We'd like to add a floor-standing six-axis robot arm for 20 kg. We build industrial robots, and the integrators and factories who buy from our catalogue keep asking for one that can load machine tools and stack boxes. Plan on 400 a year. It has to hold the 20 kg with the load's centre up to 70 mm beyond the tool flange. From the base's axis to the centre of the wrist it should reach at least 1,650 mm, and it should swing at least 300° round its base. The three big axes need 180°/s or more and the three wrist axes 300°/s. It must come back to a taught point within ±0.1 mm. Keep it under 300 kg, because customers place these with a small hoist.

It bolts to our existing riser plate, which takes four M16 on 300 by 344 mm, and the tool face is ISO 9409-1-50-4-M6. Drives, safety relay and stop buttons sit in our separate 400 V cabinet. With the cabinet off, the arm mustn't sag or forget where it is. Users also want an 8 mm air line and 24 V with three inputs and three outputs brought up the arm, so nobody strings hoses from the floor. Expect dust and coolant mist. If a drive ever runs away at full speed with full load, the three big axes have to stop without cracking a main housing. Changing small parts afterwards is fine.

At this volume we won't make permanent moulds for the big pieces. Our milling machine is also too short for the longest pieces of an arm this size; only the router takes those.

The designer's answer:

**What 20 kg asks of each axis**

I start at the tool and work back. The load weighs 196 N. With the flange 130 mm from J5 and the load's centre 70 mm further out, J5 holds 196 × 0.20 = 39 N·m, plus about 2.5 for the wrist itself. With J5 bent square, J4 sees the same 42 N·m.

For reach I take 150 mm from J1 to J2, an upper arm of 780, and a forearm whose axis lies 185 above J3 with the wrist centre 865 ahead of it. Stretched out, that is 150 + 780 + √(185² + 865²) = 1,815 mm. My mass estimates then give about 990 N·m at J2 and 366 at J3. Each further kilogram at the wrist costs J2 another 9.81 × 1.66 = 16 N·m, so every casting from the elbow outward is aluminium. The upper arm and turret are ductile iron and the base is grey iron.

**One arm, motors at the joints**

A parallel link could keep the J3 motor down at the shoulder. That motor weighs 5.7 kg, so at the elbow it costs 5.7 × 9.81 × 0.78 = 44 N·m of J2's 1,225. That doesn't justify a second set of joints. A balancer isn't needed either, since J2 holds the load on its rated torque.

The upper arm stands on one side of the turret, and the J2 motor sits in line on the other. A fork would need two beams and a second bearing at each end. As a plain box of 110 by 78 with 7 mm walls, the waist sees 3,060,000 × 55 / 3.93 million = 43 MPa at J2's full peak. The real section is rounder and weaker, but ductile iron yields near 320 MPa. Fatigue at the open pockets is still to be worked out.

J2 has a 4 kW motor of 12.7 N·m on a 129:1 cycloidal reducer: 12.7 × 129 × 0.8 = 1,311 N·m, limited to 1,225 by the reducer. J3 has 4.9 N·m on 121:1, which gives 474, limited to 410.

J1 takes the same motor as J2 but not on the axis, because the centre belongs to the cables. The motor stands 126 mm aside and drives a 96-tooth gear with a 30-tooth pinion, ahead of a hollow 36.75:1 reducer. That makes 117.6:1 and 980 N·m rated. The gears' play comes before the reducer, so 0.12 mm at the 96 mm pitch radius shrinks to 0.12 / 96 / 36.75 × 1,815 = 0.06 mm at the wrist centre.

**Keeping the wrist short**

The simplest J6 has its motor behind the flange. A 400 W motor is 120 mm long, and that much more lever gives 196 × 0.32 = 63 N·m on a J5 unit rated at 44. So both wrist motors lie across the forearm and drive by belts, one under each side cover.

J5 is a size 20 strain-wave unit of 80:1. With 25 to 22 teeth on the belt that is 70.4:1. J6's belt turns a cross shaft on the J5 axis, then a pair of spiral mitre gears, then a 50:1 unit. Placed before the reducer, the gears carry only 73 / 50 / 0.7 = 2.1 N·m at peak. The J6 motor must also turn 0.88° for each degree of J5, which the controller cancels.

J4 is a hollow size 32 unit of 50:1 with a 25 to 40 belt, so the wrist's wires pass through its middle. It gives 1.27 × 80 × 0.7 = 71 N·m, and I rate it at 70. The wrist is 99 wide in a fork of 104.

**Cables**

The arm harness hangs as a bow in the base and rises through a steel tube lined with acetal, 50 mm clear, so J1's swing becomes twist. J2 and J3 have motors on their axes, so there the harness loops outside in a 25 mm sleeve and runs inside the hollow upper arm between the loops. It ends in a sealed plug on the elbow, where a separate wrist harness begins. The air outlet and tool socket are also on the elbow.

Every motor has a brake and an absolute encoder. Two lithium cells behind the connector plate keep the encoders counting. Lip seals, O-rings and the wrist units' own seals close the joints, and a rubber bung in two halves closes the cable way through J1.

**When a drive runs away**

J1 to J3 meet polyurethane buffers on solid steel posts. Peak drive torque puts 2,450 / 0.173 = 14 kN on the J1 post and 3,060 / 0.151 = 20 kN on a J2 post, which they should bear elastically. The J2 post's 23 mm waist sees most, 20,300 × 38 / 1,194 = 646 MPa, and 42CrMo4 yields near 750 if quenched and tempered, which the parts list must still say. A fully rigid stop would pass a runaway's whole blow to the casting. Instead each post has a waist that folds and absorbs the energy, and is then replaced. I estimate 1,360 J in the arm on J1, where the turret's pin folds as well.

**Making it**

At 400 a year the housings are sand cast, with 1 to 2° of draft on most upright faces, then milled and painted. The upper arm is about 970 mm long, so it goes on the router, where both joint seats are finished in one clamping. The forearm goes there too. Two pairs of ribs inside it feed the rims of its bays as the metal freezes. Shafts, bearing housings, pulleys and posts are turned. Plates and brackets are laser cut. Only the rubber bung needs a permanent mould, a small one in two parts. Motors, reducers, gears, bearings, belts, seals and connectors are bought.

**Building and servicing it**

The turret, with the J1 reducer bolted under it, goes down on the base and is screwed from inside. The cable tube and J1 motor follow, then the J2 reducer, upper arm and J2 motor. The elbow comes next with its reducer. The forearm is complete with the wrist, its two motors and their belts before it is bolted on from inside the elbow, where the J4 motor then goes in. Harnesses are laid next; hatch and covers close last.

Motor plates have slots with 12 mm of travel for belt tension. The connector plate draws out 80 mm on its service loops, so the cells can be changed. The J4 belt surrounds the wrist harness, so changing it means taking the insert out of the elbow socket. I accept that to keep the wires in the middle.

**Against the brief**

- **Payload at 70 mm:** met on rated torque; the tilting load on the bought reducers' bearings is to be worked out from the makers' ratings and tested. J2 needs about 990 of 1,225 N·m, J3 366 of 410, J4 42 of 70 and J5 42 of 44. J5 is the tight one: at 80 mm it has nothing left, and all acceleration comes out of its 96 N·m peak, so its mean torque over a cycle needs a sum too.
- **Reach and swing:** met, at 1,815 mm and 334° for the 1,650 and 300° asked.
- **Speed:** met by the gearing. J3 is the slowest big axis at 214°/s (180 wanted) and J4 the slowest wrist axis at 375°/s (300 wanted). J2's motor then turns at 223 / 6 × 129 = 4,795 rpm of its 5,000. Fast cycles with full load are to be tested.
- **±0.1 mm:** to be tested.
- **Mass:** met, at an estimated 260 to 270 kg of 300.
- **Riser plate and tool face:** met, with four Ø18 holes on 300 by 344 and the ISO 50 mm pattern.
- **Power off:** met for position, by the cells: two AA of about 2.4 Ah last 4.8 / 0.0006 = 8,000 hours. Holding is to be tested: J2's brake needs up to 990 / 129 = 7.7 N·m at the motor.
- **Air and signals:** met as far as the elbow, by an 8 mm hose and eight poles for 24 V and six signals. From there the user's own hose follows the forearm.
- **Dust and mist:** to be tested. The upper arm's pockets are open, so they need covers, or the braided harness there a sleeve.
- **Runaway:** to be tested. If the steel hardens as it folds, the J2 and J3 posts push harder on their castings, so those need inspection afterwards. The stress this causes, and that of the J1 post in the grey iron base, must be worked out before release. On J1 the reducer is tilted past its momentary rating and must be inspected too. That stays open: the J1 stop must fold more softly, or the buyer agree to changing a reducer.

The bow in the base will wear first. I estimate that it flexes on a 48 mm radius where 45 is the usual limit. Two encoder leads in the wrist harness rest on 20 mm where 25 is usual, so their path must be widened. Both belong in the life test.

design.py (build123d, millimetres) builds the pieces and their assembly, and ends with product, the parts list, where each made piece names the folder of its shop programs. Its other words: bodies: what moves as one, the first standing still; joins: how the copies of a body hold; joints: a tree, each at 0 in the pose drawn; couples: gears, screws, belts and cables; order: each copy with the way it comes from, and how far; show: about six seconds of the product at work; stands: false if it is held, hung or bolted down; mounted: what a wall, door or bench holds; carries: the load of its use; yearly: how many are made in a year; spec: the ratings, loads, sizes and flows of such a product; drives: what moves each axis; tools: tool points with their payload; unit: two parts of one bought reducer or screw; harnesses: wires and cables with their ends, holds and runs, cut to length. Part 1 of 5:

FILE: design.py
"""Six-axis handling robot: 20 kg payload, floor mounted."""

import functools
import math
from typing import NamedTuple

from build123d import *


# ---------------------------------------------------------------- axes and links
SHOULDER_X, SHOULDER_Z = 150, 475
ARM_LENGTH = 780
ELBOW_RISE, SEAM_X = 185, 185  # from J3 to the forearm's axis, and to its root
WRIST_X = 680  # from the forearm's root to J5
FLANGE_X = 130
ARM_LEAN, FOREARM_PITCH = 18.5, 7.8

ARM = Pos(SHOULDER_X, 0, SHOULDER_Z) * Rot(0, -ARM_LEAN, 0)
ELBOW = ARM * Pos(0, 0, ARM_LENGTH) * Rot(0, ARM_LEAN - FOREARM_PITCH, 0)
FOREARM = ELBOW * Pos(SEAM_X, 0, ELBOW_RISE)
WRIST = FOREARM * Pos(WRIST_X, 0, 0)

DRAFT = 1.5
STANDING = (Align.CENTER, Align.CENTER, Align.MIN)

# ---------------------------------------------------------------- base
FOOT_X, FOOT_HALF, FOOT_THICK, LUG_THICK = (-170, 181), 179, 28, 25
FRONT_LUG = [(96, 172), (118, 197), (174, 197), (198, 177), (198, 108), (174, 80), (96, 96)]
REAR_LUG = [(-172, 120), (-172, 197), (-160, 209), (-90, 209), (-66, 172), (-66, 120)]
LUG_SEATS = [(163, 165), (-142, 196)]  # middles of the sunk faces under the floor bolts
LUG_SEAT_SIZE = 90
DRUM_R, DRUM_TOP_R, DRUM_TOP = 175, 167, 194
NECK_R, NECK_TOP = 157, 231
BOX_PLAN = [(-60, 147), (-179, 147), (-205, 100)]  # half of it
BOX_TOP, BOX_FACE_X = 198, -200
GUARD_X, GUARD_HALF, GUARD_INNER_R, GUARD_TOP = (-199, -166), 72, 189, 229
BOX_PAD_X, BOX_PAD_Y, BOX_PAD_Z, BOX_PAD_SIZE = -135, -151, 84, (44, 28)
EARTH_SIGN_Y, EARTH_SIGN_Z, EARTH_SIGN_R, EARTH_SIGN_LINE = -147, 124, 17, 3.5  # ring cast over the earthing pad
BOX_STEP_X, BOX_STEP_TOP = (-158, -70), 40
FRONT_PAD_X, FRONT_PAD_Z, FRONT_PAD_SIZE = 172, 182, (30, 14)

# ---------------------------------------------------------------- turret
TURRET_Z, DISC_R, DISC_TOP, DECK_Z = 233, 160, 260, 308
DECK_X, DECK_Y, DECK_FULL = (-132, 186), (-95, 140), (0, 0.2, 0.75, 0)
RING_R, RING_Y = 154, (-62, 27)
CHIN = [(60, 296), (176, 296), (236, 348), (60, 348)]  # fills the angle between deck and ring
STRUT, STRUT_NEAR_Y = [(-126, 296), (-72, 418), (24, 560), (90, 560), (90, 296)], -30
WINDOW_AT, WINDOW_SIZE = (8, 351), (84, 78)
COLLAR_X, COLLAR_Y, COLLAR_TOP = (37, 90), -68, 332  # kerb beside the cable way
MOUTH_R, MOUTH_TOP = 44, 318  # raised rim of the cable way
EAR_X, EAR_Y, EAR_Z, EAR_SIZE = 65, -168, 252, (30, 30)
FAR_EAR_X, FAR_EAR_Z = 54, 257  # second pair of lifting threads, in the J1 motor's seat
PIN_R, PIN_LUG_D = 173, 36
PIN_TAB_AT, PIN_TAB_SIZE, PIN_TAB_HALF = (190, 245), (18, 14), 8  # on the front of the pin's lug
J1_MODULE, J1_PINION_TEETH, J1_GEAR_TEETH = 2, 30, 96
J1_MOTOR_Y = J1_MODULE * (J1_PINION_TEETH + J1_GEAR_TEETH) / 2
J1_MOTOR_Z, J1_SEAT, J1_SEAT_Y = 311, 138, MOUTH_R + 3

# ---------------------------------------------------------------- upper arm: x across, z from J2 to J3
HUB_R = (106, 82)  # at the shoulder, at the elbow
HUB_ARCS = ((172, 376), (-17, 181))
ARM_REAR = [(-92, 136), (-83, 240), (-77, 350), (-75, 450), (-76, 560), (-79, 670)]
ARM_FRONT = [(70, 150), (47, 280), (37, 400), (35, 510), (44, 615), (61, 695)]
ARM_PARTING_Y, ARM_EDGE_R = -158, 5
# y, and how far the outline draws in there: at the shoulder, midway and at the elbow
ARM_OUTER_LAYERS = [(ARM_PARTING_Y, 0, 0, 0), (-175, 2, 2.5, 1), (-195, 8, 10, 4), (-212, 18, 25, 10)]
ARM_INNER_LAYERS = [(ARM_PARTING_Y, 0, 0, 0), (-140, 0.7, 2.5, 1), (-120, 1.6, 8, 3)]
ARM_OUTER_FACE = [(-164, -115), (-184, 0), (-204, 150), (-209, 300), (-209, 500), (-207, 650), (-200, 780), (-190, 870)]
ARM_INNER_FACE = [(-122, -115), (-122, 150), (-128, 400), (-140, 650), (-149, 870)]
BOSS_R, BOSS_Y = (103, 79), (-104, -115)
POCKET_R, POCKET_FLOOR_Y = (90, 70), (-132, -140)
POCKET_TAILS = ((-20, 98, 45), (-25, 668, 17))  # x, z and radius of each pocket's narrow end
ARM_PADS, ARM_PAD_SIZE, ARM_PAD_Y = [(-9, 182), (-21, 613)], (54, 26), -216
FLUTE_X, FLUTE_Z, FLUTE_R, FLUTE_Y = -20, (150, 690), 60, -206.5
J2_STOPS, J3_STOPS, STOP_EAR_R = ((151, 180, -104), (151, 266, 104)), ((108, 32.5, -109), (120, 158, 107)), (32, 26)
J3_MARK_ANGLE, J3_MARK_EAR = 197, (104, 10)  # faces the arm's lug when the forearm is raised 90 degrees
ARM_LUGS = ((72, 151, (-128, -90), 5), (-73, 113, (-148, -106), DRAFT))  # angle, radius, y of root and tip, taper
ARM_LUG_SIZES = ((20, 26), (30, 22))  # along the radius and across it, at the tip, which clears a folded post
LUG_WEB_SUNK, LUG_FILLET = 2, 4  # a web under the boss's face ties each lug to its hub

# ---------------------------------------------------------------- elbow housing: origin on J3, x along the forearm
BARREL_R, BARREL_Y = 91, (-85, 48)
BARREL_TOP = [(140, 86), (122, 152), (122, 180), (-30, 180), (-92, 58)]
J3_RING_R, J3_FACE_Y = 92, -87
SHROUD_Y, SHROUD_THICK, SHROUD = -111.5, 1, [(74, 0), (85, 0), (90.2, 5), (90.2, 23)]  # over the J3 flange; its inside as radius, height
BACK_AT, BACK_SLOPE = (-37, 0, 175), 27
# half width, below and above the widest line, fullness below and above
BACK_SECTION = (81, -120, 95, 0.85, 0.05)
HEAD_ROWS = [(58, 84, -114, 85, 0.8, 0.05), (126, 84, -96, 86, 0.3, 0.05)]
NOSE_R, NOSE_ROOT = 93, (100, 80)
BACK_DOME = [(0, 1), (6, 0.97), (12, 0.86), (16, 0.66)]  # height over the joint, size
RIBS = [(204, -6), (191, -18), (178, -28), (165, -36), (152, -40)]  # z, rear end
RIB_FRONT_X, RIB_WIDTH, RIB_Y = 122, 7, -88
CHEST_AT, CHEST_SLOPE, CHEST_PAD = (132, -33, 60), -25, (24, -48)  # pad of the leak test port: its width, and its near end
FAR_PAD_AT, FAR_PAD_SIZE, FAR_PAD_Y = (48, 149), (136, 114), 87
BULGE_AT, BULGE_SIZE, BULGE_Y = (83, 85), (40, 34), 54  # keeps the wall round the corner of the J4 motor's plate
NOSE_PAD_AT, NOSE_PAD_SIZE, NOSE_PAD_Y = (153, 114), (60, 42), 68  # carries the end of the conduit
BARS_X, BAR_SIZE, BAR_TOP = (81, 150), (17, 100), 281

# ---------------------------------------------------------------- forearm: origin at its root
SEAM_GAP = 1
# x, half width, half height, fullness
FOREARM_ROWS = [(SEAM_GAP, 93, 93, 0), (60, 93, 91, 0), (120, 93, 86, 0.05), (180, 93, 77, 0.22),
                (240, 93, 67, 0.5), (300, 93, 60, 0.78), (330, 93, 59, 0.84), (360, 93, 59, 0.85)]
COVER_X, COVER_Y = 150, 70
ROOT_BEAD = (94.5, 8)  # radius, width
TIE_BOSS_X, TIE_BOSS_R, TIE_BOSS_Z = 505, 9, 63  # takes a clip for the tool's hose
FORK_X, FORK_HALF = 598, 52  # the wrist clears the fork up to 115 degrees
PANEL_X, PANEL_HALF, PANEL_Y = (250, 385), (45, 31), (86, 102)  # rises over PANEL_X; at its foot and top

# ---------------------------------------------------------------- wrist: origin on J5
WRIST_HUB_R, WRIST_HALF = 51, 49.5
WRIST_R, WRIST_FACE_X = 49, 95


# ================================================================ sketches and features that many pieces share
def polar(radius, angle):
    return radius * math.cos(math.radians(angle)), radius * math.sin(math.radians(angle))


def facing(way, x=0, y=0, z=0):
    """The plane through a point that looks along "+X", "-Y" and so on."""
    normal = Vector(*(float(way[0] + "1") * (axis == way[1]) for axis in "XYZ"))
    return Plane((x, y, z), x_dir=(0, 1, 0) if way[1] == "X" else (1, 0, 0), z_dir=normal)


def side_plane(y):
    """A sketch plane with x to the right and z up."""
    return facing("-Y", y=y)


def oval(plane, u0, u1, v0, v1, full):
    """A section of four quarters, each from an ellipse (0) to nearly square (1), with draft along u."""
    with BuildSketch(plane) as section:
        with BuildLine():
            for (a, b), f in zip(((u1, v1), (u0, v1), (u0, v0), (u1, v0)), full):
                near, far, out = (r + (s - r) * f for r, s in ((math.pi / 10, 0.9), (math.pi / 5, 1), (0.877, 1)))
                lean = math.tan(math.radians(DRAFT)) * f * abs(a / b)
                poles = [(1, 0), (1, near), (out, far), (far, out), (near, 1), (0, 1)]
                Bezier(*[(a * u, b * v * (1 - lean * u)) for u, v in (poles if a * b > 0 else poles[::-1])])
        make_face()
    return section.sketch.face()


def outline(plane, corners, radius=0):
    """A polygon with round corners."""
    with BuildSketch(plane) as shape:
        turn = sum(a[0] * b[1] - a[1] * b[0] for a, b in zip(corners, corners[1:] + corners[:1]))
        Polygon(*(corners if turn > 0 else corners[::-1]), align=None)
        if radius:
            fillet(shape.vertices(), radius)
    return shape.sketch.face()


def patch(plane, at, size, radius):
    with BuildSketch(plane) as shape:
        with Locations(at):
            RectangleRounded(*size, radius)
    return shape.sketch.face()


def span(plane, xs, half, radius):
    return patch(plane, (sum(xs) / 2, 0), (xs[1] - xs[0], 2 * half), radius)


def disc(plane, radius, at=(0, 0)):
    with BuildSketch(plane) as shape:
        with Locations(at):
            Circle(radius)
    return shape.sketch.face()


def egg(plane, a, radius_a, b, radius_b):
    """Two circles and the tangents between them."""
    way = math.degrees(math.atan2(b[1] - a[1], b[0] - a[0]))
    spread = math.degrees(math.acos((radius_a - radius_b) / math.dist(a, b)))
    with BuildSketch(plane) as shape:
        with BuildLine():
            first = CenterArc(a, radius_a, way + spread, 360 - 2 * spread)
            second = CenterArc(b, radius_b, way - spread, 2 * spread)
            Line(first @ 1, second @ 0)
            Line(second @ 1, first @ 0)
        make_face()
    return shape.sketch.face()


def drafted(face, near_y, far_y):
    """Adds a side profile that lies on y = 0, drawn out to both sides with draft."""
    extrude(face, -near_y, dir=(0, -1, 0), taper=DRAFT)
    extrude(-face, far_y, dir=(0, 1, 0), taper=DRAFT)


def both_sides(half):
    return half + [(x, -y) for x, y in reversed(half)]


PITCH = {3: 0.5, 4: 0.7, 5: 0.8, 6: 1, 8: 1.25, 10: 1.5, 12: 1.75}
CLEARANCE = {3: 3.4, 4: 4.5, 5: 5.5, 6: 6.6, 8: 9, 10: 11, 12: 13.5}
HEAD_D = {3: 5.5, 4: 7, 5: 8.5, 6: 10, 8: 13, 10: 16, 12: 18}
SOCKET_AF = {3: 2.5, 4: 3, 5: 4, 6: 5, 8: 6, 10: 8, 12: 10}
LEAD_IN = 0.5
SPOT_FACE = 2  # deep enough to clean up a cast face
SLIP = 0.04  # comes off a made spigot or a shaft that slides into its seat
PILOT = 0.02  # middle of H7, on the seat of a bought spigot; with its h7 that leaves 0.02 to 0.07 of play
SEAL_LEAD_IN = (1, 30)  # a side, and degrees from the axis, where an O-ring enters
# Each bearing is tight on one ring only, and is pressed by that ring.
SEAT_688, SEAT_6000, SEAT_6001, SEAT_6815 = 16.01, 26.01, 28.01, 95.02  # H7: the outer rings slide
TIGHT = 0.008  # on a ground journal, k5
SEAT_6908, JOURNAL_6908 = 61.98, 39.98  # N7 and g6: the inner ring slides
END_FLOAT, SUN_FLOAT = 0.1, 0.5  # of the bevel shafts and of the J1 sun, between their shoulders
RUNNING = 0.06  # play drawn between the fixed and the turning part of a bought unit
DRILL_POINT = 140


class Holes(NamedTuple):
    """Like holes whose mouths lie on a plane that looks out of the metal."""
    plane: Plane
    spots: list
    d: float
    depth: float
    kind: str = "drill"  # or "tap", "ream"
    through: bool = True
    sink: tuple = (0, 0)  # counterbore: diameter, depth
    fine: float = 0
    point: float = DRILL_POINT

    @property
    def pitch(self):
        return self.fine or PITCH[self.d]

    @property
    def drill_d(self):
        return self.d - self.pitch if self.kind == "tap" else round(self.d - 0.2, 1) if self.kind == "ream" else self.d

    @property
    def drill_depth(self):
        return self.depth + (0 if self.through else 2 * self.pitch if self.kind == "tap" else self.kind == "ream")


class Bolts(NamedTuple):
    """A group of cap screws; grip is what lies between their heads and the tapped face."""
    spots: list
    size: int
    length: int
    grip: float

    def tapped(self, plane, through=0):
        depth = through or math.ceil(self.length - self.grip + 1.5 * PITCH[self.size])
        return Holes(plane, self.spots, self.size, depth, "tap", bool(through))

    def clear(self, plane, sink=0, thick=0):
        return Holes(plane, self.spots, CLEARANCE[self.size], thick or self.grip + sink, sink=(HEAD_D[self.size] + 1, sink))


class Bore(NamedTuple):
    """Seats on one axis, from the mouth inward: (diameter, depth) each."""
    plane: Plane
    steps: list
    sealed: tuple = ()  # the steps that an O-ring enters
    plain: bool = False  # a spot face, without a lead-in

    def lead_in(self, step):
        """Its width, and its angle from the axis."""
        return SEAL_LEAD_IN if step in self.sealed else (0 if self.plain else LEAD_IN, 45)


class Notch(NamedTuple):
    """Zero mark in a face round a joint's axis. A setting bar fits the two notches of a joint when they are in line."""
    face: Plane
    angle: float
    radii: tuple  # from, and out to the rim
    depth: float = 4

    @property
    def plane(self):
        return Plane(self.face.location * Rot(0, 0, self.angle))


NOTCH_WIDTH, NOTCH_CORNER = 6, 2.7


class Turned(NamedTuple):
    """A round piece along z: its outside and its bore as (diameter, z) from the bottom up."""
    outside: list
    inside: list = []

    @property
    def length(self):
        return self.outside[-1][1]

    @property
    def top(self):
        return facing("+Z", z=self.length)


BOTTOM = facing("-Z")


def circle_of(diameter, count, start=0, without=()):
    angles = [start + 360 * k / count for k in range(count)]
    return [polar(diameter / 2, angle) for angle in angles if angle not in without]


def three_groups(diameter, count, step):
    return [polar(diameter / 2, group + step * (k - (count - 1) / 2)) for group in (0, 120, 240) for k in range(count)]


def grid(xs, ys, at=(0, 0)):
    return [(at[0] + x, at[1] + y) for x in xs for y in ys]


def stepped(*steps, start=0, bore=False, edge=LEAD_IN):
    """(diameter, end) steps as a profile, with a chamfer on each corner that stands out."""
    out, way, profile = 1e9 if bore else 0, -1 if bore else 1, []
    sizes = [out, *(d for d, _ in steps), out]
    for before, (d, end), after in zip(sizes, steps, sizes[2:]):
        broken = lambda other: d and way * (d - other) > 3 * edge and end - start > 3 * edge
        profile += [(d - 2 * way * edge, start), (d, start + edge)] if broken(before) else [(d, start)]
        profile += [(d, end - edge), (d - 2 * way * edge, end)] if broken(after) else [(d, end)]
        start = end
    return profile


def bored(*steps, **how):
    return stepped(*steps, bore=True, **how)


def spun(profile):
    """The solid of a closed (diameter, z) profile about z."""
    with BuildPart() as solid:
        revolve(outline(Plane.XZ, [(d / 2, z) for d, z in dict.fromkeys(profile)]), Axis.Z)
    return solid.part


def turn(shape, mode=Mode.ADD):
    inside = shape.inside or [(0, shape.outside[0][1]), (0, shape.length)]
    add(spun(shape.outside + inside[::-1]), mode=mode)


def bore(*bores):
    for seat in bores:
        profile, start = [(0, 0)], 0
        for k, (d, depth) in enumerate(seat.steps):
            wide, angle = seat.lead_in(k)
            profile += [(d + 2 * wide, -start), (d, -start - wide / math.tan(math.radians(angle))), (d, -depth)]
            start = depth
        add(seat.plane * spun(profile + [(0, -start)]), mode=Mode.SUBTRACT)


def notch(*marks):
    for mark in marks:
        start, rim = mark.radii
        extrude(span(mark.plane, (start, rim + NOTCH_WIDTH), NOTCH_WIDTH / 2, NOTCH_CORNER), -mark.depth, mode=Mode.SUBTRACT)


def drill(*groups):
    for holes in groups:
        wide, deep = holes.sink
        profile = [(0, 0), (wide, 0), (wide, -deep), (holes.d, -deep)] if deep else [(0, 0), (holes.d, 0)]
        profile.append((holes.d, -holes.depth))
        if holes.through:
            profile.append((0, -holes.depth))
        else:
            point = holes.drill_d / 2 / math.tan(math.radians(holes.point / 2))
            profile += [(holes.drill_d, -holes.depth), (holes.drill_d, -holes.drill_depth), (0, -holes.drill_depth - point)]
        tool = spun(profile)
        with Locations(holes.plane), Locations(*holes.spots):
            add(tool, mode=Mode.SUBTRACT)


class Key(NamedTuple):
    """DIN 6885 A."""
    shaft: float
    width: float
    length: float
    in_shaft: float
    in_hub: float

    @property
    def height(self):
        return math.floor(self.in_shaft + self.in_hub)


def keyway(key, start, end):
    reach = key.shaft / 2 + key.in_hub
    with Locations((reach / 2, 0, start)):
        Box(reach, key.width, end - start, align=STANDING, mode=Mode.SUBTRACT)


def key_outline(key, z):
    """On the floor of its seat in a shaft along z."""
    with BuildSketch(facing("+X", key.shaft / 2 - key.in_shaft, 0, z)) as shape:
        SlotOverall(key.length, key.width, rotation=90)
    return shape.sketch.face()


CORD, GROOVE_DEPTH, GROOVE_WIDTH, GROOVE_AT, WRIST_GROOVE_AT = 2, 1.5, 2.8, 3.6, 5
O_RING_STRETCH = 0.02  # keeps a ring down in its groove


def groove_root(spigot):
    return spigot - 2 * GROOVE_DEPTH


def face_groove(face, o_ring):
    """For an O-ring of that inside diameter; face looks out of the metal."""
    inner, outer = o_ring + CORD - GROOVE_WIDTH, o_ring + CORD + GROOVE_WIDTH
    add(face * spun([(inner, 1), (outer, 1), (outer, -GROOVE_DEPTH), (inner, -GROOVE_DEPTH)]), mode=Mode.SUBTRACT)


def ring_groove(diameter, z):
    low, high, root = z - GROOVE_WIDTH / 2, z + GROOVE_WIDTH / 2, groove_root(diameter)
    add(spun([(root, low), (diameter + 1, low), (diameter + 1, high), (root, high)]), mode=Mode.SUBTRACT)


def flank(module, teeth, backlash):
    """A 20 degree involute from root to tip: radius, and the tooth's half angle there in radians."""
    pitch_r, alpha = module * teeth / 2, math.radians(20)
    base_r, root_r, involute = pitch_r * math.cos(alpha), pitch_r - 1.25 * module, lambda a: math.tan(a) - a
    half = (math.pi * module / 2 - backlash) / (2 * pitch_r) + involute(alpha)
    radii = [root_r + 2.25 * module * k / 5 for k in range(6)]
    return [(r, half - involute(math.acos(min(base_r / r, 1)))) for r in radii]


def gear_outline(module, teeth, backlash):
    with BuildSketch() as shape:
        with BuildLine(mode=Mode.PRIVATE) as tooth:
            rising, falling = ([polar(r, way * math.degrees(a)) for r, a in flank(module, teeth, backlash)] for way in (-1, 1))
            root_r, tip_r = math.hypot(*rising[0]), math.hypot(*rising[-1])
            Spline(*rising)
            RadiusArc(rising[-1], falling[-1], -tip_r)
            Spline(*falling[::-1])
            RadiusArc(falling[0], Vector(rising[0]).rotate(Axis.Z, 360 / teeth), -root_r)
        add(Face(Wire([edge.rotate(Axis.Z, 360 * k / teeth) for k in range(teeth) for edge in tooth.edges()])))
    return shape.sketch.face()


# ================================================================ sizes of the inside
class Motor(NamedTuple):
    """AC servo motor, rated at 3000 rpm: mounting face at z = 0, shaft toward -z, sockets toward -x."""
    name: str
    frame: float
    spigot: tuple
    bolts: Bolts
    ends: tuple  # of stator, brake and encoder
    cap_d: float
    shaft_length: float
    key: Key
    end_thread: int
    sockets: tuple  # power and encoder: middle of the mouth, way out, size
    grams: tuple  # stator, rotor, brake, encoder


SHAFT_COLLAR = 7
MOTOR_130 = Motor("4 kW 400 V 12.7 N m, to 5000 rpm", 130, (110, 6), Bolts(circle_of(145, 4, 45), 8, 25, 12), (154, 196, 236), 108,
                  50, Key(24, 8, 28, 4, 3.3), 8, (((-83, 16, 146), "-Z", 26), ((-83, -20, 194), "-Z", 20)), (7700, 3400, 1700, 400))
MOTOR_100 = Motor("1.5 kW 400 V 4.9 N m, to 5000 rpm", 100, (95, 6), Bolts(circle_of(115, 4, 45), 8, 25, 10), (114, 158, 184), 80,
                  45, Key(19, 6, 28, 3.5, 2.8), 6, (((-68, -20, 134), "-Y", 26), ((-68, -16, 169), "-Y", 20)), (3200, 1300, 900, 300))
MOTOR_60 = Motor("400 W 230 V 1.27 N m, to 6000 rpm", 60, (50, 3), Bolts(circle_of(70, 4, 45), 5, 12, 7), (68, 98, 120), 56,
                 30, Key(14, 5, 16, 3, 2.3), 5, (((-38, 11, 56), "-X", 16), ((-38, -11, 86), "-X", 14)), (850, 330, 380, 120))


class Cycloid(NamedTuple):
    """Two-stage cycloidal reducer: the carrier's face at z = 0, the input toward +z."""
    name: str
    carrier_d: float
    length: float
    body_d: float
    flange: tuple  # diameter, from, to
    spigot_d: float
    bore_d: float
    face_ring: float  # O-ring in the carrier's face, inside its screws
    planets: tuple  # diameter, and radius on which the three stand
    case_bolts: Bolts
    carrier_bolts: Bolts
    grams: tuple  # case, carrier, input


CARRIER_SEAT, CASE_START, MAIN_SEAL, PLANET_WIDTH = 5, 7, 8, 10
J1_GEAR = Cycloid("hollow cycloidal reducer, 36.75:1, 980 N m", 160, 72, 199, (250, 41, 66), 199, 71, 100, (40, 70.5),
                  Bolts(circle_of(233, 16, without=(90, 270)), 10, 40, 25), Bolts(circle_of(128, 9, 8), 12, 35, 16), (7600, 11200, 1400))
J2_GEAR = Cycloid("cycloidal reducer, 129:1, 1225 N m", 190, 67, 222, (272, 29, 47), 216, 36, 100, (52, 39.5),
                  Bolts(circle_of(246, 16, 11.25), 10, 35, 18), Bolts(three_groups(146, 5, 18), 10, 35, 21), (7200, 12800, 350))
J3_GEAR = Cycloid("cycloidal reducer, 121:1, 412 N m", 124, 55, 146, (180, 20, 33), 140, 28, 62, (36, 28.5),
                  Bolts(circle_of(163, 16, 11.25), 8, 30, 13), Bolts(three_groups(98, 3, 26), 10, 35, 18), (2300, 4300, 350))

# J1
PLATFORM_Z, WELL_R, BASE_WALL = (149, 172), 137, 11
J1_Z = PLATFORM_Z[1] - CARRIER_SEAT
BASE_UNDER = facing("-Z", z=J1_Z - J1_GEAR.carrier_bolts.grip)
TUBE_D, TUBE_BORE, TUBE_LENGTH, TUBE_FLANGE, TUBE_GROOVE_Z = 65, 57, 154, 6, 14
TUBE_NOSE, TUBE_TRACK = [(TUBE_D - SLIP, TUBE_LENGTH - 4), (TUBE_D - 3, TUBE_LENGTH)], 20  # lead-in for the seal's lip; hardened length
CABLE_TUBE = Turned(stepped((92, TUBE_FLANGE), (TUBE_D - SLIP, TUBE_LENGTH), edge=1)[:-2] + TUBE_NOSE, bored((TUBE_BORE, TUBE_LENGTH)))
# the liner hangs in the tube by its collar, and its flared ends keep the harness off the steel
LINER_LENGTH, LINER_COLLAR, LINER_BORE = 163, (61, 3), 50
TUBE_LINER = Turned(stepped(LINER_COLLAR, (TUBE_BORE + 0.08, LINER_LENGTH)),
                    [(LINER_BORE + flare, z) for flare, z in ((5, 0), (1.5, 3), (0, 8), (0, LINER_LENGTH - 8), (1.5, LINER_LENGTH - 3), (4.5, LINER_LENGTH))])
TUBE_BOLTS = Bolts(circle_of(80, 4, 45), 4, 12, TUBE_FLANGE)
SUN_Z = J1_Z + J1_GEAR.length - 10
SUN = Turned(stepped((75 + TIGHT, 10), (80, 12), (100, 22), (90, 24), (120, 33), (80, 50), (75 + TIGHT, 60)), bored((67, 60)))
SUN_FLANGE, SUN_UPPER = (24, 33), 50
BACKLASH = 0.06
CENTRE_GEAR = Turned(stepped((J1_MODULE * (J1_GEAR_TEETH + 2), 14), edge=0.15), bored((80, 14)))
GEAR_BOLTS = Bolts(circle_of(104, 6), 6, 16, 7.5)
PINION_WIDTH, HUB_OVER = 17, 0.5  # a hub stands this far over its shaft's end, so that the end screw clamps it
PINION_LENGTH = MOTOR_130.shaft_length - SHAFT_COLLAR + HUB_OVER
PINION = Turned(stepped((J1_MODULE * (J1_PINION_TEETH + 2), PINION_WIDTH), (40, PINION_LENGTH), edge=0.15),
                bored((MOTOR_130.key.shaft, PINION_LENGTH)))

# J2 and J3: input gears as they come with the reducers: teeth, neck end, sleeve diameter, screw
J2_Y, J3_Y = (y - CARRIER_SEAT for y in BOSS_Y)
J2_INPUT, J3_INPUT = (26, 81, 40, 35), (20, 110, 34, 80)
HUB_SEATS = [Plane((0, J2_Y, 0), x_dir=(0, 0, 1), z_dir=(0, 1, 0)), Plane((0, J3_Y, ARM_LENGTH), x_dir=(0, 0, -1), z_dir=(0, 1, 0))]
ARM_WALL, ARM_ROOM_Z, POCKET_TAIL_Y = 7, (60, 730), -150
STARS = ((21, 44, 17, 16, (30, 150, 270)), (14, 28, 8, 10, (90, 210, 330)))  # boss, lobes' circle and radius, height, ribs
GUSSET_THICK, GUSSET_HIGH, GUSSET_COUNT = 6, (40, 34), (2, 3)  # so many of each hub's ribs rise to the pocket's wall
CLAMP_BAR, CLAMP_SEAT_Y = (72, 16, 8), -195
PAD_BOLTS = Bolts(grid((-18, 18), (0,)), 6, 20, 13)
LUG_BACKING_R, LUG_BACKING_Y = 19, (-215, -166)  # solid metal behind each stop lug
ARM_EARTH, EARTH_BOSS = facing("-Y", 0, -147, 106), 9


class Post(NamedTuple):
    """Solid stop post, pressed into its seat up to z = 0, where its shoulder or its foot bears. Its buffers screw into two flats."""
    shank: tuple  # diameter, length
    head: tuple  # diameter, height
    flats: float
    buffer_z: float
    buffer: tuple  # diameter, length
    stud: tuple  # thread, length
    waist: tuple = ()  # diameter and start of the length that bends in a crash; it runs up to the flats
    taper: float = 0  # comes off the waist's diameter along it, so that a short waist bends evenly

    @property
    def shape(self):
        shank_top = WAIST_BLEND if self.shank[0] > self.head[0] else 0
        return Turned(stepped((self.shank[0] + PRESS, shank_top), self.head, start=-self.shank[1]))

    @property
    def flats_z(self):
        return max(self.buffer_z - self.buffer[0] / 2 - 1, 0)

    @property
    def cross_hole(self):
        return Holes(facing("+X", self.flats / 2, 0, self.buffer_z), [(0, 0)], self.stud[0], self.flats, "tap")

    def seats(self, plane, spots):
        return Holes(plane, spots, self.shank[0], self.shank[1] + 1, "ream", False)


# Stops: each is met 1 to 5 degrees past the end of its axis's range, on polyurethane only.
# The drives' peak torques (14, 20, 10 and 3 kN) leave posts and pins elastic.
# An overrun at rated load and speed bends the waist of a J2 or J3 post, clear of the casting, and the post is then changed:
#   J2, 1,060 J: it folds at 40 to 50 kN, by 38 degrees; ear and lug then bear 190 MPa at most, of 320
#   J3, 250 J: it folds at 19 to 26 kN, by 22 degrees; the ear bears 125 MPa at most, of 165, and the lug 160 of 320
# On J1 the pin and the post fold side by side, and both are changed.
PRESS, WAIST_BLEND = 0.04, 3
J2_POST = Post((28, 60), (26, 54), 18, 41, (25, 15), (6, 8), waist=(23, 3))
J3_POST = J2_POST._replace(shank=(22, 60), head=(26, 46), buffer_z=33, waist=(16, 6))
STOP_POST = J2_POST._replace(shank=(28, 40), head=(26, 45), buffer_z=32, waist=(20, 3), taper=4)
POST_POCKET, POST_POCKET_R, POST_Z = (30, 38), 12, 183  # the J1 post's waist folds in a pocket in the rear box
POST_BOSS_HALF, POST_BOSS_FOOT = 40, (21, 138)  # iron round its seat; between board and sockets: half width, underside
J2_POSTS, J3_POSTS = ([polar(radius, angle) for radius, angle, _ in stops] for stops in (J2_STOPS, J3_STOPS))
PIN_SHANK, PIN_HEAD, PIN_CHAMFER = (18, 61), (24, 28), 1  # pressed to the end of its reamed seat
PIN_NECK = (17, 3, 7)  # diameter, from, to: the head clears the lug as the pin folds
STOP_PIN = Turned(stepped((PIN_SHANK[0] + PRESS, PIN_NECK[2]), PIN_HEAD, start=-PIN_SHANK[1] - PIN_CHAMFER, edge=PIN_CHAMFER))
DOWEL, DOWEL_TIGHT, DOWEL_FREE = (6, 12), 5.98, 6.02

# J4: hollow strain-wave unit of size 32, its fixed face at z = 0
J4_FIXED_D, J4_OUTPUT_D, J4_OUTPUT_Z, J4_SPIGOT, J4_SHAFT = 115, 142, (24.5, 46), (110, 52), (45, 36, -13)
J4_X = SEAM_X + SEAM_GAP - J4_OUTPUT_Z[1]
BULKHEAD_X, NOSE_FLOOR_X, J4_SEAL = HEAD_ROWS[-1][0], J4_X + 3, (142, 165, 10)
J4_FIXED_BOLTS = Bolts(circle_of(100, 16, 11.25), 5, 20, 12)
J4_STOP_R = 66
J4_OUTPUT_BOLTS = Bolts(circle_of(2 * J4_STOP_R, 12, 255), 5, 35, J4_OUTPUT_Z[1] - J4_OUTPUT_Z[0])
# The dog is a segment on two of the output's screws and a dowel; foot and nose: half angle, height.
# It stays inside the lip of the J4 seal (141 as sold), which it passes as the forearm goes on; a cone then leads the lip onto the output.
DOG_R, DOG_FOOT, DOG_NOSE, DOG_SEAT = (58.5, 70), (21, 8), (10, 20), 10
DOG_DOWEL_R, J4_OUTPUT_CONE = 64, (140.6, 2)
J4_OUTPUT_RING = 115  # O-ring between the output and the forearm's root
DOG_BOLTS = J4_OUTPUT_BOLTS._replace(spots=J4_OUTPUT_BOLTS.spots[:2], grip=3)
J4_PIN = Post((14, 26), (16, 12.5), 12, 6.5, (12, 12), (4, 5))
J4_PIN_BOSS = (12, 108)  # behind the bulkhead: radius, x
SLEEVE = Turned(stepped((60, 4), (33, 94), edge=0.8), bored((27, 94), edge=0.8))
SLEEVE_BOLTS = Bolts(circle_of(52, 4, 45), 3, 8, 4)

# belt drives: HTD 5M, 10 wide
BELT_PITCH, BELT_WIDTH, BELT_BACK, PITCH_LINE = 5, 10, 1.6, 0.57
BELT_TOOTH = (3.05, 2.06)  # width, height
GROOVE_R, GROOVE_DEEP, GROOVE_FLARE, GROOVE_TIP_R = 1.6, 2.2, 6, 0.5
MOTOR_TEETH, J4_TEETH, WRIST_TEETH = 25, 40, 22
J4_BELT, J5_BELT, J6_BELT = 300, 375, 670


def pulley_d(teeth):
    return round(teeth * BELT_PITCH / math.pi - 2 * PITCH_LINE, 2)


def centres(belt, teeth):
    """From the motor to the driven pulley, for a belt of that length."""
    free = (belt - BELT_PITCH * (teeth + MOTOR_TEETH) / 2) / 4
    return round(free + math.sqrt(free ** 2 - (pulley_d(teeth) - pulley_d(MOTOR_TEETH)) ** 2 / 8), 1)


TOOTH_WIDTH, J4_TOOTH_WIDTH = 11.5, 13
SUPPORT_RING = (14.05, 20, 1.5)  # DIN 988 SS, hardened: spreads the end screw's force from the motor's shoulder over the hub
PULLEY_SEAT = SHAFT_COLLAR + SUPPORT_RING[2]
MOTOR_PULLEY = Turned(stepped((24, 9), (44, 10.5), (pulley_d(MOTOR_TEETH), 10.5 + TOOTH_WIDTH)), bored((14, 10.5 + TOOTH_WIDTH)))
WRIST_PULLEY = Turned(stepped((16, 1.5), (40, 3), (pulley_d(WRIST_TEETH), 3 + TOOTH_WIDTH)), bored((10, 3 + TOOTH_WIDTH), edge=0.3))
# the short J5 belt is guided by the two flanges of its motor's pulley
J5_PULLEY = WRIST_PULLEY._replace(outside=stepped((16, 3), (pulley_d(WRIST_TEETH), WRIST_PULLEY.length)))
J4_PULLEY = Turned(stepped((52, 9), (68, 11), (pulley_d(J4_TEETH), 11 + J4_TOOTH_WIDTH)), bored((45, 3), (35, 14), (48, 24), edge=0.3))
J4_PULLEY_BOLTS, J4_PILOT = Bolts(circle_of(40.5, 6), 3, 16, 11), 3
BELT_FROM_MOTOR = PULLEY_SEAT + MOTOR_PULLEY.length - (TOOTH_WIDTH + BELT_WIDTH) / 2
MOTOR_PLATE, TENSION = (76, 86, 5), 12  # slid in by half of this, a motor lets its belt pass the pulley's flange
WASHER_M4 = (4.3, 9, 0.8)
PLATE_BOLTS = Bolts(grid((-18, 18), (-38, 38)), 4, 12, MOTOR_PLATE[2] + WASHER_M4[2])
END_WASHERS = {"Pinion washer": (32, 8, 4), "Motor pulley flange": (44, 5, 2), "Wrist pulley flange": (40, 4, 2),
               "Shaft washer": (14, 4, 2)}  # diameter, screw, thickness

# elbow housing
ELBOW_WALL, BACK_RIM, BACK_RIM_THICK, GASKET, GASKET_SQUEEZED = 7, 14, 16, 1, 0.85
CHAMBER_R, CHAMBER_Y, CHAMBER_MOUTH, LEDGE_X = 64, 22, 86, 92
LEDGES, LEDGE_R = (PLATE_BOLTS.spots[0::2], PLATE_BOLTS.spots[1::2]), 6
J4_SEAT = Plane((LEDGE_X, 0, ELBOW_RISE - centres(J4_BELT, J4_TEETH)), x_dir=(0, 0, -1), z_dir=(-1, 0, 0))
BACK_BOLTS = Bolts([(u * way, v) for u, v in ((33, 80), (73, 10), (73, -60), (40, -111)) for way in (1, -1)], 4, 12, 3 + GASKET_SQUEEZED)

# forearm and wrist
FOREARM_WALL, ROOT_THICK, WEB_Y, CHEEK_Y, BAY_HALF, BAY_X = 6.5, 21, (50, 58), 61, 46, (160, 598)
ROOT_MOUTH, WINDOWS_X, WINDOW_HALF = 100, ((182, 326), (348, 588)), 32
# Ribs across the top and bottom walls feed the rims of the bays as the casting freezes; the front one backs the tie boss
FEED_RIBS_X, FEED_RIB_WIDTH, FEED_RIB_THICK = (166, TIE_BOSS_X), 20, 18
# y, middle and radius of the rear end, radius round J5
COVER_ROOM = [(COVER_Y, BAY_X[0] + BAY_HALF, BAY_HALF, BAY_HALF), (77, 202, 41, 45), (87, 180, 16, 36)]
BELT_WAY = [(76, 290, 40, 40), (87.5, 310, 32, 32), (PANEL_Y[1] - 5, 405, 26, 25)]
COVER_SCREW_Z = 51.5
COVER_BOLTS = Bolts(grid(range(235, 636, 100), (COVER_SCREW_Z, -COVER_SCREW_Z)) + [(WRIST_X + COVER_SCREW_Z, 0)], 4, 20, 9)
J5_SEAT = facing("-Y", WRIST_X - centres(J5_BELT, WRIST_TEETH), -WEB_Y[1])
J6_SEAT = facing("+Y", WRIST_X - centres(J6_BELT, WRIST_TEETH), WEB_Y[1])
SMALL_KEY = Key(10, 3, 10, 1.8, 1.4)
SEAT_D, END_BOLT = SMALL_KEY.shaft - 0.02, Bolts([(0, 0)], 4, 12, 2.5)
J5_FACE, J5_OUTPUT_D, CHEEK_BORE, CHEEK_FLANGE, J5_FLANGE_THICK = 33, 54, 72, 90, 7
J5_LENGTH = CHEEK_Y + J5_FLANGE_THICK - J5_FACE
J5_OUTPUT_BOLTS = Bolts(circle_of(34, 8, 22.5), 5, 12, 5)
J5_BOLTS = Bolts(circle_of(81, 8, 22.5), 4, 20, J5_FLANGE_THICK + 4)
BEARINGS = {"688": (8, 16, 5), "6000": (10, 26, 8), "6001": (12, 28, 8), "6815": (75, 95, 10), "6908": (40, 62, 12)}
CIRCLIP, CIRCLIP_GROOVE = (22, 27.2, 1.2), 1.3  # DIN 472 for a 26 mm bore: inside, outside, thickness
# A lip seal on a hardened, ground track keeps the grease of each fast shaft out of its belt's bay.
J5_SEAL, CROSS_SEAL, CROSS_SEAL_Z = (15, 21, 3), (16, 24, 7), 18
J5_TRACK, CROSS_TRACK = (seal[0] - SLIP for seal in (J5_SEAL, CROSS_SEAL))
J5_BEARING_Z, J5_HOUSING_FLANGE = 3.5, (5.5, 9.5)
J5_CIRCLIP_Z = J5_BEARING_Z + BEARINGS["6000"][2]
J5_HOUSING = Turned(stepped((34, J5_BEARING_Z), (56 - SLIP, J5_HOUSING_FLANGE[0]), (CHEEK_FLANGE, J5_HOUSING_FLANGE[1]), (36, 14), edge=0.3),
                    bored((J5_SEAL[1], J5_BEARING_Z), (SEAT_6000, 14), edge=0.3))
SMALL_PLUG = (5, 8, 5)  # thread, head, length
PULLEY_Y = WEB_Y[1] + PULLEY_SEAT + MOTOR_PULLEY.length - WRIST_PULLEY.length
# The end screw clamps pulley, bearing 6000, spacer and wave generator against the shaft's collar.
# The 6000 locates the shaft, between shoulder and circlip; the 688 floats.
J5_SHAFT = Turned(stepped((8 + TIGHT, 5), (10, 6), (14, 8), (10 + TIGHT, 37.5), (SEAT_D, 52), edge=0.3))
J5_SHAFT_Y, J5_KEYS, J5_CAM_Y, J5_CAM_LENGTH = J5_FACE + 3, (17, 46), 62, 18
J5_SPACER = Turned(stepped((J5_TRACK, 4), edge=0.4), bored((10.1, 4), edge=0.2))
MITRE_MODULE, MITRE_TEETH, MITRE_BACKLASH, MITRE_TOE, MITRE_BACK = 2, 20, 0.12, 15, 30  # toe and back from the apex
MITRE_SPIRAL = 35
MITRE = Turned([(34.6, 0), (42.8, 3.6), (34, 8), (17.6, 8), (16, 8.8), (16, 14.5), (15, 15)], bored((10, 15), edge=0.3))
# Gears and pulley clamp the inner rings of the 6001s: against the cross shaft's collar, and through a spacer against the J6 shaft's.
CROSS_CONE = [(14.8, 22.5), (CROSS_TRACK, 24.5)]  # leads the seal's lip onto the collar
CROSS_SHAFT = Turned(stepped((SEAT_D, 15), (12 + TIGHT, 22.5), (CROSS_TRACK, 50.5), edge=0.3)[:-4] + CROSS_CONE
                     + stepped((CROSS_TRACK, 50.5), (12 + TIGHT, 58), (SEAT_D, 72.5), edge=0.3)[2:])
J6_SHAFT = Turned(stepped((SEAT_D, 15), (12 + TIGHT, 44.5), (15, 69.5), (SEAT_D, 83.5), edge=0.3))
CROSS_KEYS, J6_KEYS = (7, 65.5), (7, 76.5)
J6_SPACER = Turned(stepped((16, 14), edge=0.2), bored((12.1, 14), edge=0.2))
SHIM = (47, 66, 0.5)
TRUNNION_D, TRUNNION_FLANGE, TRUNNION_GROOVE_Z = 46, (11, 18), 5
OUTPUT_RING, J5_HOUSING_RING = 43, 62  # O-rings in the faces of the wrist units
TRUNNION = Turned(stepped((TRUNNION_D - SLIP, 11), (66, 18), (45, 20.5), (JOURNAL_6908, 44)),
                  bored((SEAT_6001, 8), (CROSS_SEAL[1], CROSS_SEAL_Z), (21, 36 - END_FLOAT), (SEAT_6001, 44)))
CARTRIDGE_D, CARTRIDGE_FLANGE = 44, (25, 30)
CARTRIDGE = Turned(stepped((CARTRIDGE_D - SLIP, 25), (66, 30)), bored((SEAT_6001, 8), (24, 22 - END_FLOAT), (SEAT_6001, 30)))
TRUNNION_BOLTS, CARTRIDGE_BOLTS = Bolts(circle_of(56, 6, 30), 4, 12, 3.5), Bolts(circle_of(56, 6, 30), 4, 12, 5.5)
CAP_SPIGOT = 10
CAP_GROOVE_Z = CAP_SPIGOT - WRIST_GROOVE_AT
BEARING_CAP = Turned(stepped((CHEEK_BORE - SLIP, CAP_SPIGOT), (CHEEK_FLANGE, 20)), bored((SEAT_6908, 12), (55, 20)))
CAP_BOLTS = J5_BOLTS._replace(grip=10, length=16)
J6_SPIGOT, J6_FLANGE, J6_OUTPUT = (70, 10), (98, 5), (82, 19)
J6_BOLTS = Bolts(circle_of(90, 12, 15), 3, 12, J6_FLANGE[1])
FLANGE_RECESS, FLANGE_DOWEL = 7, polar(31, 22.5)
# ISO 9409-1-50-4-M6, with three more M6 on the same circle
TOOL_FLANGE = Turned(stepped((89, 23), edge=1), bored((J6_OUTPUT[0] + PILOT, FLANGE_RECESS), (0, 17), (31.5, 23)))
FLANGE_BOLTS = Bolts(circle_of(74, 16, 11.25), 3, 16, 11)

# cable ways
CONDUIT, CONDUIT_D = "sleeve", 25  # the conduit is a smooth polyurethane sleeve
HARNESS_D, BUNDLE_D, SADDLE_THICK, SADDLE_WIDTH = 30, 17, 1.5, 14
SADDLE_BOLTS = Bolts(grid((-28, 28), (0,)), 5, 10, SADDLE_THICK)

SHORT_SADDLE_BOLTS, BASE_SADDLE_BOLTS = (SADDLE_BOLTS._replace(spots=grid((-half, half), (0,))) for half in (23, 22))
SADDLES = {"Conduit saddle": (CONDUIT_D, SADDLE_BOLTS), "Short conduit saddle": (CONDUIT_D, SHORT_SADDLE_BOLTS),
           "Bundle saddle": (BUNDLE_D, SHORT_SADDLE_BOLTS), "Base saddle": (HARNESS_D, BASE_SADDLE_BOLTS)}
BASE_SADDLE, SADDLE_LUG = Plane((-20, -109, 93), x_dir=(0, 1, 0), z_dir=(0, 0, -1)), ((-58, 29), 8)  # the lug: along it, half width
GLIDE_PLATE, GLIDE_BOLTS = (270, 3), Bolts(circle_of(256, 3, 60), 3, 6, 3)
DECK_WAY, SADDLE_BLOCK = 244, (72, 16, 12)  # the conduit leaves J1 at this angle
DECK_SADDLE = Plane((*polar(86, DECK_WAY), DECK_Z - 1), x_dir=(*polar(1, DECK_WAY + 90), 0))
# The two halves of the deck seal close round the harness; a screwed plate squeezes them onto a ledge in the cable way
MOUTH_D, MOUTH_DEPTH, MOUTH_LEDGE = TUBE_D + 2, 95, (58, 3.5)
DECK_SEAL_Z, SEAL_PLATE_Z, SEAL_PLATE_THICK = 307, DECK_SADDLE.origin.Z + SADDLE_BLOCK[2], 4
RIM_SQUEEZE, LEAD_SQUEEZE, FACE_SQUEEZE, TRUNK_TILT = 2, 1, 0.8, 30  # the harness passes the seal at this slant
DECK_SEAL_HALF = (SEAL_PLATE_Z - DECK_SEAL_Z + FACE_SQUEEZE) / 2
DECK_SEAL = Turned(stepped((MOUTH_D + RIM_SQUEEZE, DECK_SEAL_HALF), start=-DECK_SEAL_HALF, edge=1.5))
SEAL_PLATE_HALF, SEAL_PLATE_Y, SEAL_FORK, SEAL_FORK_END = 29, (-36, 60), 32, polar(11, DECK_WAY)
PLATE_SPACER = (5.3, 10, SEAL_PLATE_Z - J1_MOTOR_Z)
SEAL_PLATE_BOLTS = Bolts(grid((-22.5, 22.5), (53.5,)), 5, 20, PLATE_SPACER[2] + SEAL_PLATE_THICK)
DECK_BOLTS = SADDLE_BOLTS._replace(length=25, grip=SADDLE_BLOCK[2] + SEAL_PLATE_THICK + SADDLE_THICK)
ELBOW_SADDLE = Plane((66, FAR_PAD_Y, 123), x_dir=(0, 0, 1), z_dir=(0, 1, 0))
NOSE_SADDLE = Plane(Pos(NOSE_PAD_AT[0] + 1, 0, NOSE_PAD_AT[1] - NOSE_PAD_SIZE[1] / 2) * Rot(180 + DRAFT, 0, 0) * Pos(0, 10 - NOSE_PAD_Y))
CLIP_D, CLIP_REACH, CLIP_BOLTS = 13, 15, Bolts([(0, 0)], 5, 10, 1.5)
CLIP_SEATS = [facing("+Y", -72, RING_Y[1] - 5, 358), facing("+Y", 100, RING_Y[1], 372)]
ELBOW_SOCKET_SEAT = Plane((41, FAR_PAD_Y, 180), x_dir=(0, 0, 1), z_dir=(0, 1, 0))
# air outlet and user socket screw into the leg of an angle bracket, each about its own axis
OUTLET_SEAT, OUTLET_BRACKET, OUTLET_THICK = facing("+Y", -16, FAR_PAD_Y, 123), (38, 56, 34), 4  # foot, width, leg
AIR_SEAT, USER_SEAT = (facing("-X", 0, y, 20) for y in (14, -14))
AIR_THREAD, USER_THREAD = (16, 1, 15), (16, 1.5, 12)  # diameter, pitch, length
OUTLET_BOLTS = Bolts(grid((29,), (-20, 20)), 5, 12, OUTLET_THICK)
BRACKET_WIDTH, BRACKET_THICK, BRACKET_FOOT, BRACKET_LEG, BRACKET_BEND = 48, 2, (-6, 30), 76, 2
TIE_AT, TIE_SLOTS, TIE_SLOT = 58, (47, 69), (10, 4)  # down the leg from the foot's seat
BRACKET_BOLTS = Bolts(grid((-18, 18), (0,)), 4, 10, BRACKET_THICK)
FOREARM_BRACKET = facing("+Y", 298, WEB_Y[1], 38)
BOX_FACE = facing("-X", BOX_FACE_X, 0, 94)
BOX_WINDOW, CONNECTOR_PLATE = (156, 110), (188, 140, 4)
BOX_BOLTS = Bolts(grid((-86, 0, 86), (-62, 62)) + grid((-86, 86), (0,)), 4, 12, CONNECTOR_PLATE[2] + GASKET_SQUEEZED)
AIR_AT, EARTH_AT, BOARD_AT, BOARD, SPACER = (-63, 41), (26, 46), (-50.5, -11), (52, 78, 1.6), 7
BOARD_BOLTS = Bolts(grid((-21.5, 21.5), (-34.5, 34.5)), 3, 12, SPACER + BOARD[2])
LOCK_WASHER, RING_LUG, NUT_M5 = (5.3, 10, 0.6), 1, (8, 4.7)
EARTH_BOLT = Bolts([(0, 0)], 5, 8, RING_LUG + LOCK_WASHER[2])
BASE_EARTH, TURRET_EARTH = facing("-Z", 55, -85, PLATFORM_Z[0] - 5), facing("+Y", SHOULDER_X, RING_Y[1], 369)
ELBOW_EARTH, FOREARM_EARTH = facing("+Y", 106, FAR_PAD_Y, 148), facing("+Y", 337, WEB_Y[1], -20)
EARTH_BAR, EARTH_WAYS, EARTH_PITCH = (84, 8, 10), 9, 7
EARTH_BAR_SEAT, EARTH_BAR_BOLTS = Plane((-76, -58, PLATFORM_Z[0]), x_dir=(-1, 1, 0), z_dir=(0, 0, -1)), Bolts(grid((-37, 37), (0,)), 4, 20, EARTH_BAR[2])
CELLS_X, CELL_PLUS_Y, CELL_PEGS = (-14.5, 4), 25.5, ((6, -2.75), (-6, -49.25))  # two AA holders
HATCH_R, HATCH_RECESS, HATCH_THICK = 138, (312, 7), 2
HATCH_BOLTS = Bolts(circle_of(294, 6), 4, 10, HATCH_THICK)


class Socket(NamedTuple):
    """Bulkhead housing of a heavy-duty connector."""
    at: tuple
    length: float
    cutout: tuple
    pins: tuple  # pitch across and along, rows, columns
    pin_d: float

    @property
    def bolts(self):
        return Bolts(grid((-16, 16), (5 - self.length / 2, self.length / 2 - 5)), 4, 8, SOCKET_FLANGE)


SOCKET_WIDTH, SOCKET_FLANGE, SOCKET_HIGH, SOCKET_BEHIND, SOCKET_CORNER = 43, 4, 27, 14, 5.5
OVER_LEVERS, LEVER_AT, LEVER_Z = 57, 30, 23
# Housings of size 16B, for inserts with their screws on 77.5 x 27; 64 apart, so that the levers of both close.
# Inserts of size 16B: Han 40 EEE with 16 A E contacts for power, Han 72 DD with 10 A D contacts for signals; pins on an even grid
SOCKETS = {"Power socket": Socket((58, 0), 113, (35, 82), (6.4, 6.6, 4, 10), 2.5),
           "Signal socket": Socket((-6, 0), 113, (35, 82), (4.6, 5.6, 6, 12), 1.6)}
ELBOW_SOCKET = SOCKETS["Signal socket"]
ELBOW_SOCKET_BOLTS = ELBOW_SOCKET.bolts._replace(length=12)
TONGUE, TONGUE_Y, TONGUE_TIE = (12, 2, 48), -9.5, 40  # strain relief behind the elbow's socket
HOOD_HIGH, HOOD_GLAND, HOOD_ENTRY = 56, (36, 22), (72, 60)  # gland: outside, insert; its mouth along and above the seat
HOOD_BOLTS, HOOD_LUG_R = Bolts(grid((-27, 27), (0,)), 5, 20, 8), 5.5
HOOD_HOLES = HOOD_BOLTS.tapped(facing("+Z", z=SOCKET_HIGH))


def dowel_hole(plane, d):
    return Holes(plane, [(0, 0)], d, DOWEL[1] / 2 + 0.5, "ream", False)


def earth_hole(plane, sink=0):
    """For a ring lug on bare metal."""
    return EARTH_BOLT.tapped(plane)._replace(depth=8 + sink, sink=(15, sink))


def plug_hole(plane, depth, sink=0):
    """For a DIN 908 M10x1 screw plug."""
    return Holes(plane, [(0, 0)], 10, depth, "tap", sink=(16, sink), fine=1)


def flipped(plane):
    return Plane(plane.origin, x_dir=plane.x_dir, z_dir=-plane.z_dir)


# ================================================================ the skin
@functools.cache
def base_skin():
    with BuildPart() as skin:
        extrude(outline(Plane.XY, both_sides([(x, FOOT_HALF) for x in FOOT_X]), 40), FOOT_THICK, taper=2)
        for lug in (FRONT_LUG, REAR_LUG):
            for side in (1, -1):
                extrude(outline(Plane.XY, [(x, side * y) for x, y in lug], 10), LUG_THICK, taper=2)
        for at in both_sides(LUG_SEATS):
            seat = patch(Plane.XY.offset(LUG_THICK), at, (LUG_SEAT_SIZE, LUG_SEAT_SIZE), 36)
            extrude(seat, 5, taper=-20, mode=Mode.SUBTRACT)
        with BuildSketch(Plane.XZ) as drum:
            Polygon((0, LUG_THICK - 1), (DRUM_R + 2.8, LUG_THICK - 1), (DRUM_R + 2.6, FOOT_THICK + 0.1), (DRUM_R - 0.3, FOOT_THICK + 1),
                    (DRUM_TOP_R, DRUM_TOP), (NECK_R + 1, DRUM_TOP), (NECK_R, NECK_TOP), (0, NECK_TOP), align=None)
            fillet(drum.vertices().sort_by_distance((DRUM_R, FOOT_THICK + 1))[0], 4)
            fillet(drum.vertices().filter_by_position(Axis.Y, DRUM_TOP - 1, DRUM_TOP + 1), 4)
        revolve(axis=Axis.Z)
        with BuildPart() as box:
            extrude(outline(Plane.XY, both_sides(BOX_PLAN), 12), BOX_TOP, taper=1)
            fillet(box.edges().group_by(Axis.Z)[-1], 4)
        with BuildSketch(Plane.XY.offset(BOX_TOP - 4)) as guard:
            add(outline(Plane.XY, both_sides([(x, GUARD_HALF) for x in GUARD_X])))
            Circle(GUARD_INNER_R, mode=Mode.SUBTRACT)
            fillet(guard.vertices(), 3)
        extrude(amount=GUARD_TOP - BOX_TOP + 4, taper=DRAFT)
        extrude(patch(side_plane(BOX_PAD_Y), (BOX_PAD_X, BOX_PAD_Z), BOX_PAD_SIZE, 4), -10)
        with BuildSketch(facing("-Y", BOX_PAD_X, EARTH_SIGN_Y, EARTH_SIGN_Z)):
            Circle(EARTH_SIGN_R)
            Circle(EARTH_SIGN_R - EARTH_SIGN_LINE, mode=Mode.SUBTRACT)
            Rectangle(EARTH_SIGN_LINE, EARTH_SIGN_R)
            with Locations((0, -EARTH_SIGN_LINE / 2)):
                Rectangle(EARTH_SIGN_R, EARTH_SIGN_LINE)
        extrude(amount=-6)
        extrude(span(Plane.XY.offset(LUG_THICK - 1), BOX_STEP_X, -BOX_PAD_Y + 1, 3), BOX_STEP_TOP - LUG_THICK + 1, taper=2)
        extrude(patch(facing("+X", FRONT_PAD_X), (0, FRONT_PAD_Z), FRONT_PAD_SIZE, 3), -10)
    return skin.part


def j1_motor_block():
    """Seat of the J1 motor as it is cast."""
    middle, high = (TURRET_Z + J1_MOTOR_Z) / 2 + 5, J1_MOTOR_Z - TURRET_Z + 2
    with BuildPart() as block:
        extrude(-patch(side_plane(0), (0, middle), (J1_SEAT + 8, high), 8), J1_MOTOR_Y + J1_SEAT / 2, taper=1.2)
    return block.part


@functools.cache
def turret_skin():
    level = lambda z: Plane((0, 0, z), x_dir=(0, 1, 0))
    parting, axis = side_plane(0), (SHOULDER_X, SHOULDER_Z)
    with BuildPart() as skin:
        rim = (-DISC_R, DISC_R, -DISC_R, DISC_R, (0, 0, 0, 0))
        deck = oval(level(DECK_Z + 3), *DECK_Y, -DECK_X[1], -DECK_X[0], DECK_FULL)
        loft([oval(level(TURRET_Z), *rim), oval(level(DISC_TOP), *rim), deck], ruled=True)
        crown = [(-200, DECK_Z - 2), (0, DECK_Z + 2), (200, DECK_Z - 2), (200, DECK_Z + 9), (-200, DECK_Z + 9)]
        extrude(outline(Plane.YZ, crown), 200, both=True, mode=Mode.SUBTRACT)
        with BuildPart() as ring:
            drafted(disc(parting, RING_R, axis), *RING_Y)
            fillet(ring.edges().group_by(Axis.Y)[0] + ring.edges().group_by(Axis.Y)[-1], 4)
        drafted(outline(parting, CHIN), RING_Y[0] + 3, RING_Y[1] - 3)
        with BuildPart() as strut:
            drafted(outline(parting, STRUT, 12), STRUT_NEAR_Y, RING_Y[1] - 5)
            fillet(strut.edges().group_by(Axis.Y)[0] + strut.edges().group_by(Axis.Y)[-1], 6)
            window = patch(parting, WINDOW_AT, WINDOW_SIZE, 18)
            extrude(window, 40, dir=(0, -1, 0), taper=-DRAFT, mode=Mode.SUBTRACT)
            extrude(-window, 40, dir=(0, 1, 0), taper=-DRAFT, mode=Mode.SUBTRACT)
        collar = [(COLLAR_X[0], DECK_Z - 8), (COLLAR_X[1], DECK_Z - 8), (COLLAR_X[1] - 4, COLLAR_TOP), (COLLAR_X[0], COLLAR_TOP)]
        extrude(outline(parting, collar, 4), -COLLAR_Y, taper=DRAFT)
        with BuildPart():
            drafted(patch(parting, (0, MOUTH_TOP - 10), (3 * MOUTH_R, 20), 2), -MOUTH_R - 1, MOUTH_R + 1)
            extrude(disc(Plane.XY, MOUTH_R), MOUTH_TOP + 1, mode=Mode.INTERSECT)
        for x in (EAR_X, -EAR_X):
            root = patch(side_plane(EAR_Y + 50), (x, EAR_Z), [size + 2.6 for size in EAR_SIZE], 4)
            extrude(root, 50, taper=DRAFT)
        with BuildPart():  # lug that carries the J1 stop pin
            extrude(egg(Plane.XY.offset(TURRET_Z), (PIN_R - 30, 0), PIN_LUG_D / 2 + 3, (PIN_R, 0), PIN_LUG_D / 2),
                    DECK_Z - TURRET_Z - 2)
        with BuildPart():
            add(j1_motor_block())
            with Locations((0, J1_SEAT_Y, J1_MOTOR_Z)):
                Box(200, 200, 10, align=(Align.CENTER, Align.MIN, Align.MIN), mode=Mode.SUBTRACT)
        drafted(patch(parting, PIN_TAB_AT, PIN_TAB_SIZE, 2), -PIN_TAB_HALF, PIN_TAB_HALF)
        for x, z in J2_POSTS:
            drafted(disc(parting, STOP_EAR_R[0], (SHOULDER_X + x, SHOULDER_Z + z)), RING_Y[0], 10)
    return skin.part


def arm_layer(y, low, middle, high, wall):
    """The upper arm's side outline at y."""
    def drawn_in(points, way):
        for x, z in points:
            t = z / ARM_LENGTH
            ends = low + (high - low) * t
            yield x + way * (wall + ends + (middle - ends) * math.sin(math.pi * t) ** 2), z

    with BuildSketch(side_plane(y)) as layer:
        with BuildLine():
            lower, upper = (CenterArc((0, z), r - inset - wall, a, b - a)
                            for z, r, inset, (a, b) in zip((0, ARM_LENGTH), HUB_R, (low, high), HUB_ARCS))
            Spline(lower @ 1, *drawn_in(ARM_FRONT, -1), upper @ 0, tangents=(lower % 1, upper % 0))
            Spline(upper @ 1, *drawn_in(ARM_REAR[::-1], 1), lower @ 0, tangents=(upper % 1, lower % 0))
        make_face()
    return layer.sketch.face()


@functools.cache
def arm_beam(wall=0):
    """The beam between the hubs; with a wall, the room in it."""
    with BuildPart() as beam:
        for layers in (ARM_OUTER_LAYERS, ARM_INNER_LAYERS):
            loft([arm_layer(*layer, wall) for layer in layers])
        with BuildSketch(facing("+X", -150)):
            with BuildLine():
                outer = Spline(*[(y + wall, z) for y, z in ARM_OUTER_FACE])
                inner = Spline(*[(y - wall, z) for y, z in ARM_INNER_FACE])
                Line(outer @ 0, inner @ 0)
                Line(outer @ 1, inner @ 1)
            make_face()
        extrude(amount=300, dir=(1, 0, 0), mode=Mode.INTERSECT)
        if not wall:
            fillet([edge for face in beam.faces().filter_by(GeomType.EXTRUSION) for edge in face.edges()], ARM_EDGE_R)
    return beam.part
